**Visit report: spare gas distribution plate for plasma etch chambers**

The customer runs a few hundred single-wafer etch chambers. Under each lid hangs a gas distribution plate, which spreads etch gas over a 200 mm wafer and wears in the plasma. They want 300 spares a year. Our works cost should stay below 400 euros each.

Fixed by the chamber:
- Lid: flat, 280 mm across, held at 50 °C; the plate matches its diameter. It carries an O-ring on a 230 mm circle. Blind threads, bare metal: eight 1/4 inch on 260 mm, four No. 10 on 123 mm, each of these in line with a rim thread.
- Screws enter from the wafer side, the rim ones at 5 Nm. Head and washer are up to 4.15 mm high, the washer up to 11.9 mm wide. Ceramic snap-in caps, 14.8 mm across and 2.5 mm thick, shield all twelve; their spring rings must catch 0.3 mm a side.
- Gas feed piece, fitted from below at the centre: 67 mm body, 81 mm flange 3 mm thick, O-ring on the flange between 72.7 and 78 mm. It locks with the flange's sealing face 6 to 8 mm below the lid. Gas leaves by one 4 mm side port, centred 2.5 mm below the lid, midway between two inner threads.

What they need:
- Gas all round over the outer half of the wafer, which lies 100 mm below the lid. No outlet may differ from the mean by more than 10 % at any flow from 50 to 300 sccm.
- Resistance to chlorine, boron trichloride and fluorocarbon plasma at up to 1,200 W of radio-frequency power. The plate must be earthed to the lid and stay below 90 °C in use.
- Nothing more than 12 mm below the lid.
- 1.5 kg at most: one person holds it to the lid while starting screws.
- Every surface the gas touches open to view and scrubbing once the plate is off.
- Worn plates renewable at least once.

---

**What the plate really has to carry**

The lid holds the atmosphere, so the plate is no pressure wall. Its loads are screw clamping, heat and chemical attack. A rim screw at 5 Nm pulls about 5 / (0.2 × 0.00635) = 3.9 kN. For heat I take the worst case, all 1,200 W landing on the plate, with 40 °C between plate and lid. The hard requirement is even gas from a single port at the centre.

**Let the lid close the gas passages**

The gas has to travel from the port to a ring of outlets. One way is a closed manifold: two plates, brazed or bonded, within the 12 mm allowed. It needs no flat lid, but nobody can see or scrub inside it, and the joint costs money. I cut the passages open into the top of one plate and let the lid roof them. Off the chamber, they lie open.

The second choice is the shape of the passage. An open pan from the centre out to about 200 mm could feed outlets anywhere, but it removes the inner land. Lid contact, before the lid's O-ring groove is taken off, would fall from about 463 to 287 cm², and the inner screws would have nothing to clamp. A narrow ring groove with one radial slot keeps both lands. Even with all 463 cm², the joint must pass 1,200 / 0.0463 / 40 = 650 W/m²K; the pan would need over 1,000. So the lid face is lapped, outer and inner land in one plane.

**Aluminium with a hard oxide skin**

Alumina resists the plasma well, but this shape has about 498 cm³, which at 3.9 g/cm³ is 1.94 kg. It also gives no earth path and costs far more to machine. Aluminium 6061-T6 comes to 1.34 kg, cuts quickly and takes 50 µm of sealed hard anodising. A worn coat can be stripped and grown again. The 400 euro aim and the renewal both point here.

Hard oxide cracks on sharp edges, so rim, bore, seat, groove and slot have 1 mm radii. Screw holes and their recesses get 0.3 mm chamfers, the orifices 0.15 mm.

**Ten millimetres, shared out**

The feed piece locks with its flange 6 to 8 mm below the lid. I take the middle, 7 mm, and add the 3 mm flange so that it ends flush: 10 mm. Going to the 12 mm limit with the same pockets would add 57,900 mm² × 2 mm of metal, 0.31 kg, and break the mass limit.

The seal seat is 84 mm across and 3 mm deep, flat from 70 to 82 mm, which holds both the 81 mm flange and its O-ring. The bore is 68 mm. The plate can shift 0.36 mm on its screws, and the 67 mm body has about 0.5 mm a side.

**Slot, groove and sixteen orifices**

The slot is 4 mm wide and 4.5 mm deep with a round floor, so its lower half matches the 4 mm port centred 2.5 mm down. It leaves 2.5 mm of metal above the seal seat.

The groove is 15 mm wide and 7 mm deep on a 183.5 mm circle, inside the wafer's edge and clear of the lid's O-ring. Gas runs both ways round it. Its section is about 103 mm² against 26 mm² for all the coated orifices together, a ratio of 3.9. I estimate that the richest orifice then passes 3 % over the mean at 200 sccm and 5.4 % at 50 sccm. In so flat a channel the resistance rises between the square and the cube of the depth ratio. At 5 mm deep, (7/5)² to (7/5)³ gives two to nearly three times the loss, and the 10 % limit goes.

Sixteen orifices stand 36 mm apart, well under the 90 mm drop to the wafer. Eight would stand 72 mm apart, most of the drop, so their jets would merge less.

Orifice size is a close call. At 0.8 mm the holes would throttle more, ease the groove's task and keep plasma out better. But flow follows up to the fourth power of the bore, so a 0.01 mm error costs about 5 % there and 2.8 % at 1.45 mm. Small holes also clog and are harder to clean. Renewal sets the upper end. A hole drilled 1.6 mm is 1.55 mm once coated, and the richest would pass 7 % over the mean at 50 sccm. Stripping and recoating opens it to about 1.60 mm, and 7 % × (1.60/1.55)⁴ + 2.5 % for drilling = 10.4 %, past the limit. I choose 1.5 mm, drilled straight through the 3 mm floor and 1.45 mm once coated, though it clogs a little sooner.

**Twelve sunk and covered screws**

Heads standing on a 10 mm face would reach 14.15 mm below the lid, past the limit. Each head therefore sits in a recess 13.5 mm across, its floor 7 mm in from the plasma face. The cap takes the first 2.5 mm, which leaves 4.5 mm for a 4.15 mm head and washer: 0.35 mm clear. The cap seat widens inward from about 15.1 mm behind its chamfer to 15.7 mm, so the spring ring can catch 0.3 mm a side at the very root. All twelve recesses are alike, for one set of cutters.

The washer bears on about 65 mm², so 3.9 kN gives 60 MPa, far below the metal's yield near 275 MPa. Rim holes are 7.1 mm and inner holes 5.6 mm, normal clearances. A plate 40 °C hotter than the lid grows 0.25 mm on the 260 mm circle, or 0.12 mm a side, and the rim holes have 0.375 mm.

Bare spots under the eight rim washers earth the plate through washers, screws and the lid's bare threads. They lie outside the gas feed and behind the caps.

**Cutting 300 a year**

No die pays at this number, and castings anodise badly. A ring is laser cut from 12 mm stress-relieved plate, with spare metal so that the heated edge is turned away. The lid side is roughed first. Then the plasma face, seat and bore are turned in one chucking, so that seat and bore run true. After the lid face is finish-turned, groove and slot are milled with corner-radius and ball cutters, which suits the 2 mm groove corners and the round slot floor. Orifices and screw holes use stock drills. The recesses are milled from the other side, the cap seats with a dovetail cutter. Lapping, masking, anodising and cleaning follow. The anodising rack grips the rim holes, whose walls stay bare like the spots under their washers. The inner holes won't do for this: some chlorine gets to them across the lapped land, so their walls are coated.

**Bought parts and fitting**

Only the plate stock is bought for the product. Screws, washers, caps, O-rings and feed piece belong to the chamber.

The O-ring goes into the lid, then the plate goes up with its slot where the feed piece's port will stand. All twelve screws are started by hand and tightened crosswise, the inner four first. Caps follow, then the feed piece from below.

**Check against the brief**

- Lid, threads and feed piece: met; 280 mm across, flange seat 7 mm below the lid.
- Caps: not met as drawn. They fit, but the 0.3 mm catch is there only at the root of the seat, with nothing to spare; a ring touching 0.1 mm above it catches 0.295 mm. The seat needs a steeper taper, worked out from the ring's height in the cap, which thins the wall at the rim.
- Gas over the outer half of the wafer: to be tested. The orifices lie over it, at 91.75 mm radius, but how far the gas spreads inward and between them is not proven.
- Outlets within 10 %: to be tested. The estimate is 5.4 % at 50 sccm, and a 0.01 mm drilling error adds 2.8 %, which makes 8.2 %. The slot's jet towards the orifice in line with it is not counted.
- Plasma resistance: to be tested. The 1.45 mm bores are wider than a thin plasma sheath, so plasma may enter them. The inner hole walls are coated. The bare rim hole walls and earthing spots rely on their caps against the plasma, and on the lid's O-ring against the feed gas. The caps aren't gas-tight, so some chlorine from the chamber may still reach this bare metal.
- Earthed to the lid: met when new, by eight bare spots. That they keep conducting in chlorine isn't shown; if they corrode in the plasma test, they need a conductive plating that resists it.
- Below 90 °C: to be tested; it hangs on the lapped joint.
- 12 mm below the lid: met, 10 mm with caps and flange flush.
- 1.5 kg: met, 1.34 kg.
- Open to scrubbing: met; slot and groove lie open once the plate is off, and a fine brush passes straight through the orifices.
- Renewable once: to be tested. Stripping and recoating opens the orifices from 1.45 to about 1.50 mm, which eats into the evenness margin but stays inside it: 5.4 % × (1.50/1.45)⁴ + 2.7 % for drilling = 8.9 %.
- 400 euros: not costed; machining, lapping and anodising have to be priced before the design is released. One piece, common plate, stock drills and identical recesses serve it.

One more point isn't settled: no seal lies between the groove and the inner screws. The lapped land alone holds the gas there, and a little will slip past, to the lid's bare inner threads and out round the caps. The evenness estimate leaves this out. The leak must be measured at 50 sccm before release; if it upsets the gas spread or attacks the threads, the inner holes need seals of their own.

**Still open**

The model that follows doesn't have the steeper cap seat yet. The ring's height has to be measured on one of the customer's caps, and the plate's release waits for it.

design.py (build123d, millimetres) builds the pieces and their assembly, and ends with product, the parts list, where each made piece names the folder of its shop programs. Its other words: bodies: what moves as one, the first standing still; order: each copy with the way it comes from, and how far; stands: false if it is held, hung or bolted down; mounted: what a wall, door or bench holds; part_of: the larger machine; yearly: how many are made in a year; spec: the ratings, loads, sizes and flows of such a product.

FILE: design.py
from math import radians, tan

from build123d import *


PLATE_D = 280
THICK = 10
BORE_D = 68
EDGE_R = 1  # rim, bore, seat, groove and slot: hard oxide cracks on sharp edges
BREAK = 0.3  # chamfer on the screw holes and their recesses

# The chamber's feed piece locks into the lid from below, and its flange shuts the bore
SEAT_D = 84  # face-seal seat for that flange and its O-ring AS568-150, 72.7 x 2.6
SEAT_DEPTH = 3

GROOVE_CIRCLE = 183.5  # middle of the gas manifold, where the orifices lie
GROOVE_W = 15
GROOVE_DEPTH = 7
GROOVE_R = 2

SLOT_W = 4
SLOT_DEPTH = 4.5  # to the bottom of its round floor

ORIFICES = 16
ORIFICE_D = 1.5  # straight through, 1.45 once coated and 1.5 after one renewal
ORIFICE_BREAK = 0.15  # chamfer at both ends

RIM_HOLES = 8
RIM_CIRCLE = 260
RIM_HOLE_D = 7.1  # ASME B18.2.8 normal clearance for 1/4 inch screws

INNER_HOLES = 4
INNER_CIRCLE = 123
INNER_HOLE_D = 5.6  # ASME B18.2.8 normal clearance for No. 10 screws
INNER_START = 45  # the slot lies midway between two inner holes

# All twelve screws are vented and go from the plasma face into blind threads of the lid.
# Bare spots under the rim washers, outside the gas feed, earth the plate; RF returns across the whole lid face.
HEAD_D = 13.5  # recess for an ASME B18.3 button or low head on a NAS620 washer
HEAD_DEPTH = 7
HEAD_R = 0.5
CAP_D = 15  # seat for the chamber's snap-in ceramic cap, which keeps the plasma off the head
CAP_DEPTH = 2.5
CAP_TAPER = 8  # the seat widens inward and so holds the cap's split ring
CAP_ROOT_D = CAP_D + 2 * CAP_DEPTH * tan(radians(CAP_TAPER))

LEAN = 20
CLOCK = -30

ORIFICE_PLACES = PolarLocations(GROOVE_CIRCLE / 2, ORIFICES).locations
RIM_PLACES = PolarLocations(RIM_CIRCLE / 2, RIM_HOLES).locations
INNER_PLACES = PolarLocations(INNER_CIRCLE / 2, INNER_HOLES, INNER_START).locations


def make_plate():
    """The plasma face lies on z = 0, the grooved lid face on z = THICK, the slot along +x."""
    floor = Plane.XY.offset(THICK - GROOVE_DEPTH)
    lid_face = Plane.XY.offset(THICK)
    plasma_face = Plane.XY.rotated((180, 0, 0))
    with BuildPart() as plate:
        # Disc with its bore, seal seat and ring groove
        with BuildSketch(Plane.YZ) as section:
            with Locations((BORE_D / 2, 0)):
                Rectangle((PLATE_D - BORE_D) / 2, THICK, align=Align.MIN)
            Rectangle(SEAT_D, 2 * SEAT_DEPTH, mode=Mode.SUBTRACT)
            fillet(section.vertices().filter_by_position(Axis.Y, 0, SEAT_DEPTH), EDGE_R)
            with Locations((GROOVE_CIRCLE / 2, THICK)):
                RectangleRounded(GROOVE_W, 2 * GROOVE_DEPTH, GROOVE_R, mode=Mode.SUBTRACT)
        revolve(axis=Axis.Z)

        # Feed slot from the bore to the groove; its mouths and all edges of the lid face are rounded
        with BuildSketch(Plane.YZ), Locations((0, THICK)):
            SlotOverall(2 * SLOT_DEPTH, SLOT_W, rotation=90)
        extrude(amount=GROOVE_CIRCLE / 2, mode=Mode.SUBTRACT)
        mouths = plate.edges(Select.LAST).filter_by(Axis.Z)
        fillet(mouths + plate.edges().group_by(Axis.Z)[-1], EDGE_R)

        # Undercut seats for the caps, and behind them the recesses for the screw heads
        with Locations(RIM_PLACES + INNER_PLACES):
            Cone(CAP_D / 2, CAP_ROOT_D / 2, CAP_DEPTH, align=None, mode=Mode.SUBTRACT)
        chamfer(plate.edges(Select.LAST).group_by(Axis.Z)[0], BREAK)
        with Locations(plasma_face.offset(-CAP_DEPTH)), Locations(RIM_PLACES + INNER_PLACES):
            CounterSinkHole(HEAD_D / 2, HEAD_D / 2 + BREAK, HEAD_DEPTH - CAP_DEPTH, 90)
        fillet(plate.edges(Select.LAST).filter_by(GeomType.CIRCLE).group_by(Axis.Z)[-1], HEAD_R)

        # Screw holes, chamfered at both ends
        with Locations(lid_face, plasma_face.offset(-HEAD_DEPTH)):
            with Locations(RIM_PLACES):
                CounterSinkHole(RIM_HOLE_D / 2, RIM_HOLE_D / 2 + BREAK, THICK, 90)
            with Locations(INNER_PLACES):
                CounterSinkHole(INNER_HOLE_D / 2, INNER_HOLE_D / 2 + BREAK, THICK, 90)

        # Orifices, chamfered at both ends
        with Locations(floor, plasma_face), Locations(ORIFICE_PLACES):
            CounterSinkHole(ORIFICE_D / 2, ORIFICE_D / 2 + ORIFICE_BREAK, THICK, 90)
    return plate.part


POSE = Pos(0, 0, EDGE_R) * Rot(90 - LEAN, 0, 0) * Pos(0, PLATE_D / 2 - EDGE_R, -EDGE_R) * Rot(0, 0, CLOCK)


def place(radius, angle, z):
    """A point of the plate, in the product's frame."""
    return list((POSE * Rot(0, 0, angle) * Pos(radius, 0, z)).position)


if __name__ == "__main__":
    assembly = Compound(children=[
        POSE * make_plate(),  # Gas distribution plate-1
    ])

PLATE = "Gas distribution plate-1"
LID_FACE = [place(0, 0, THICK), list(Plane(POSE).z_dir)]
SEAT_FACE = [place(0, 0, SEAT_DEPTH), list(-Plane(POSE).z_dir)]
product = {
    "name": "Gas distribution plate",
    "yearly": 300,
    "part_of": "plasma etch chamber",
    "pieces": {"Gas distribution plate": {"folder": "plate", "material": "aluminium 6061-T6",
                                          "finish": "#303333 hard anodised aluminium"}},
    "bodies": {"plate": [PLATE]},
    "order": [{"put": [PLATE]}],
    "stands": False,
    "mounted": [PLATE],  # in use it hangs level under the chamber lid, on twelve screws of the chamber
    "spec": {
        "mates": [[PLATE, f"PCD {RIM_CIRCLE}", *LID_FACE], [PLATE, f"PCD {INNER_CIRCLE}", *LID_FACE],
                  [PLATE, f"feed piece seat {SEAT_D}", *SEAT_FACE]],
        "vacuum": [PLATE], "wetted": [PLATE], "meets": ["Cl2", "BCl3", "CF4 plasma"],
        "mbar": 0.1, "bake_c": 110, "range_c": [20, 90], "wafer": 200, "grams": 1340,
        "watts": 1200,  # the chamber's RF power: the plate draws none, and takes a part as heat
        "flows": [{"of": "etch gas", "bar": 0.015, "bore": 1.45,
                   "in": place(BORE_D / 2 + 2, 0, THICK - SLOT_DEPTH / 2),
                   "out": place(GROOVE_CIRCLE / 2, 180, 0.5)}],
    },
}
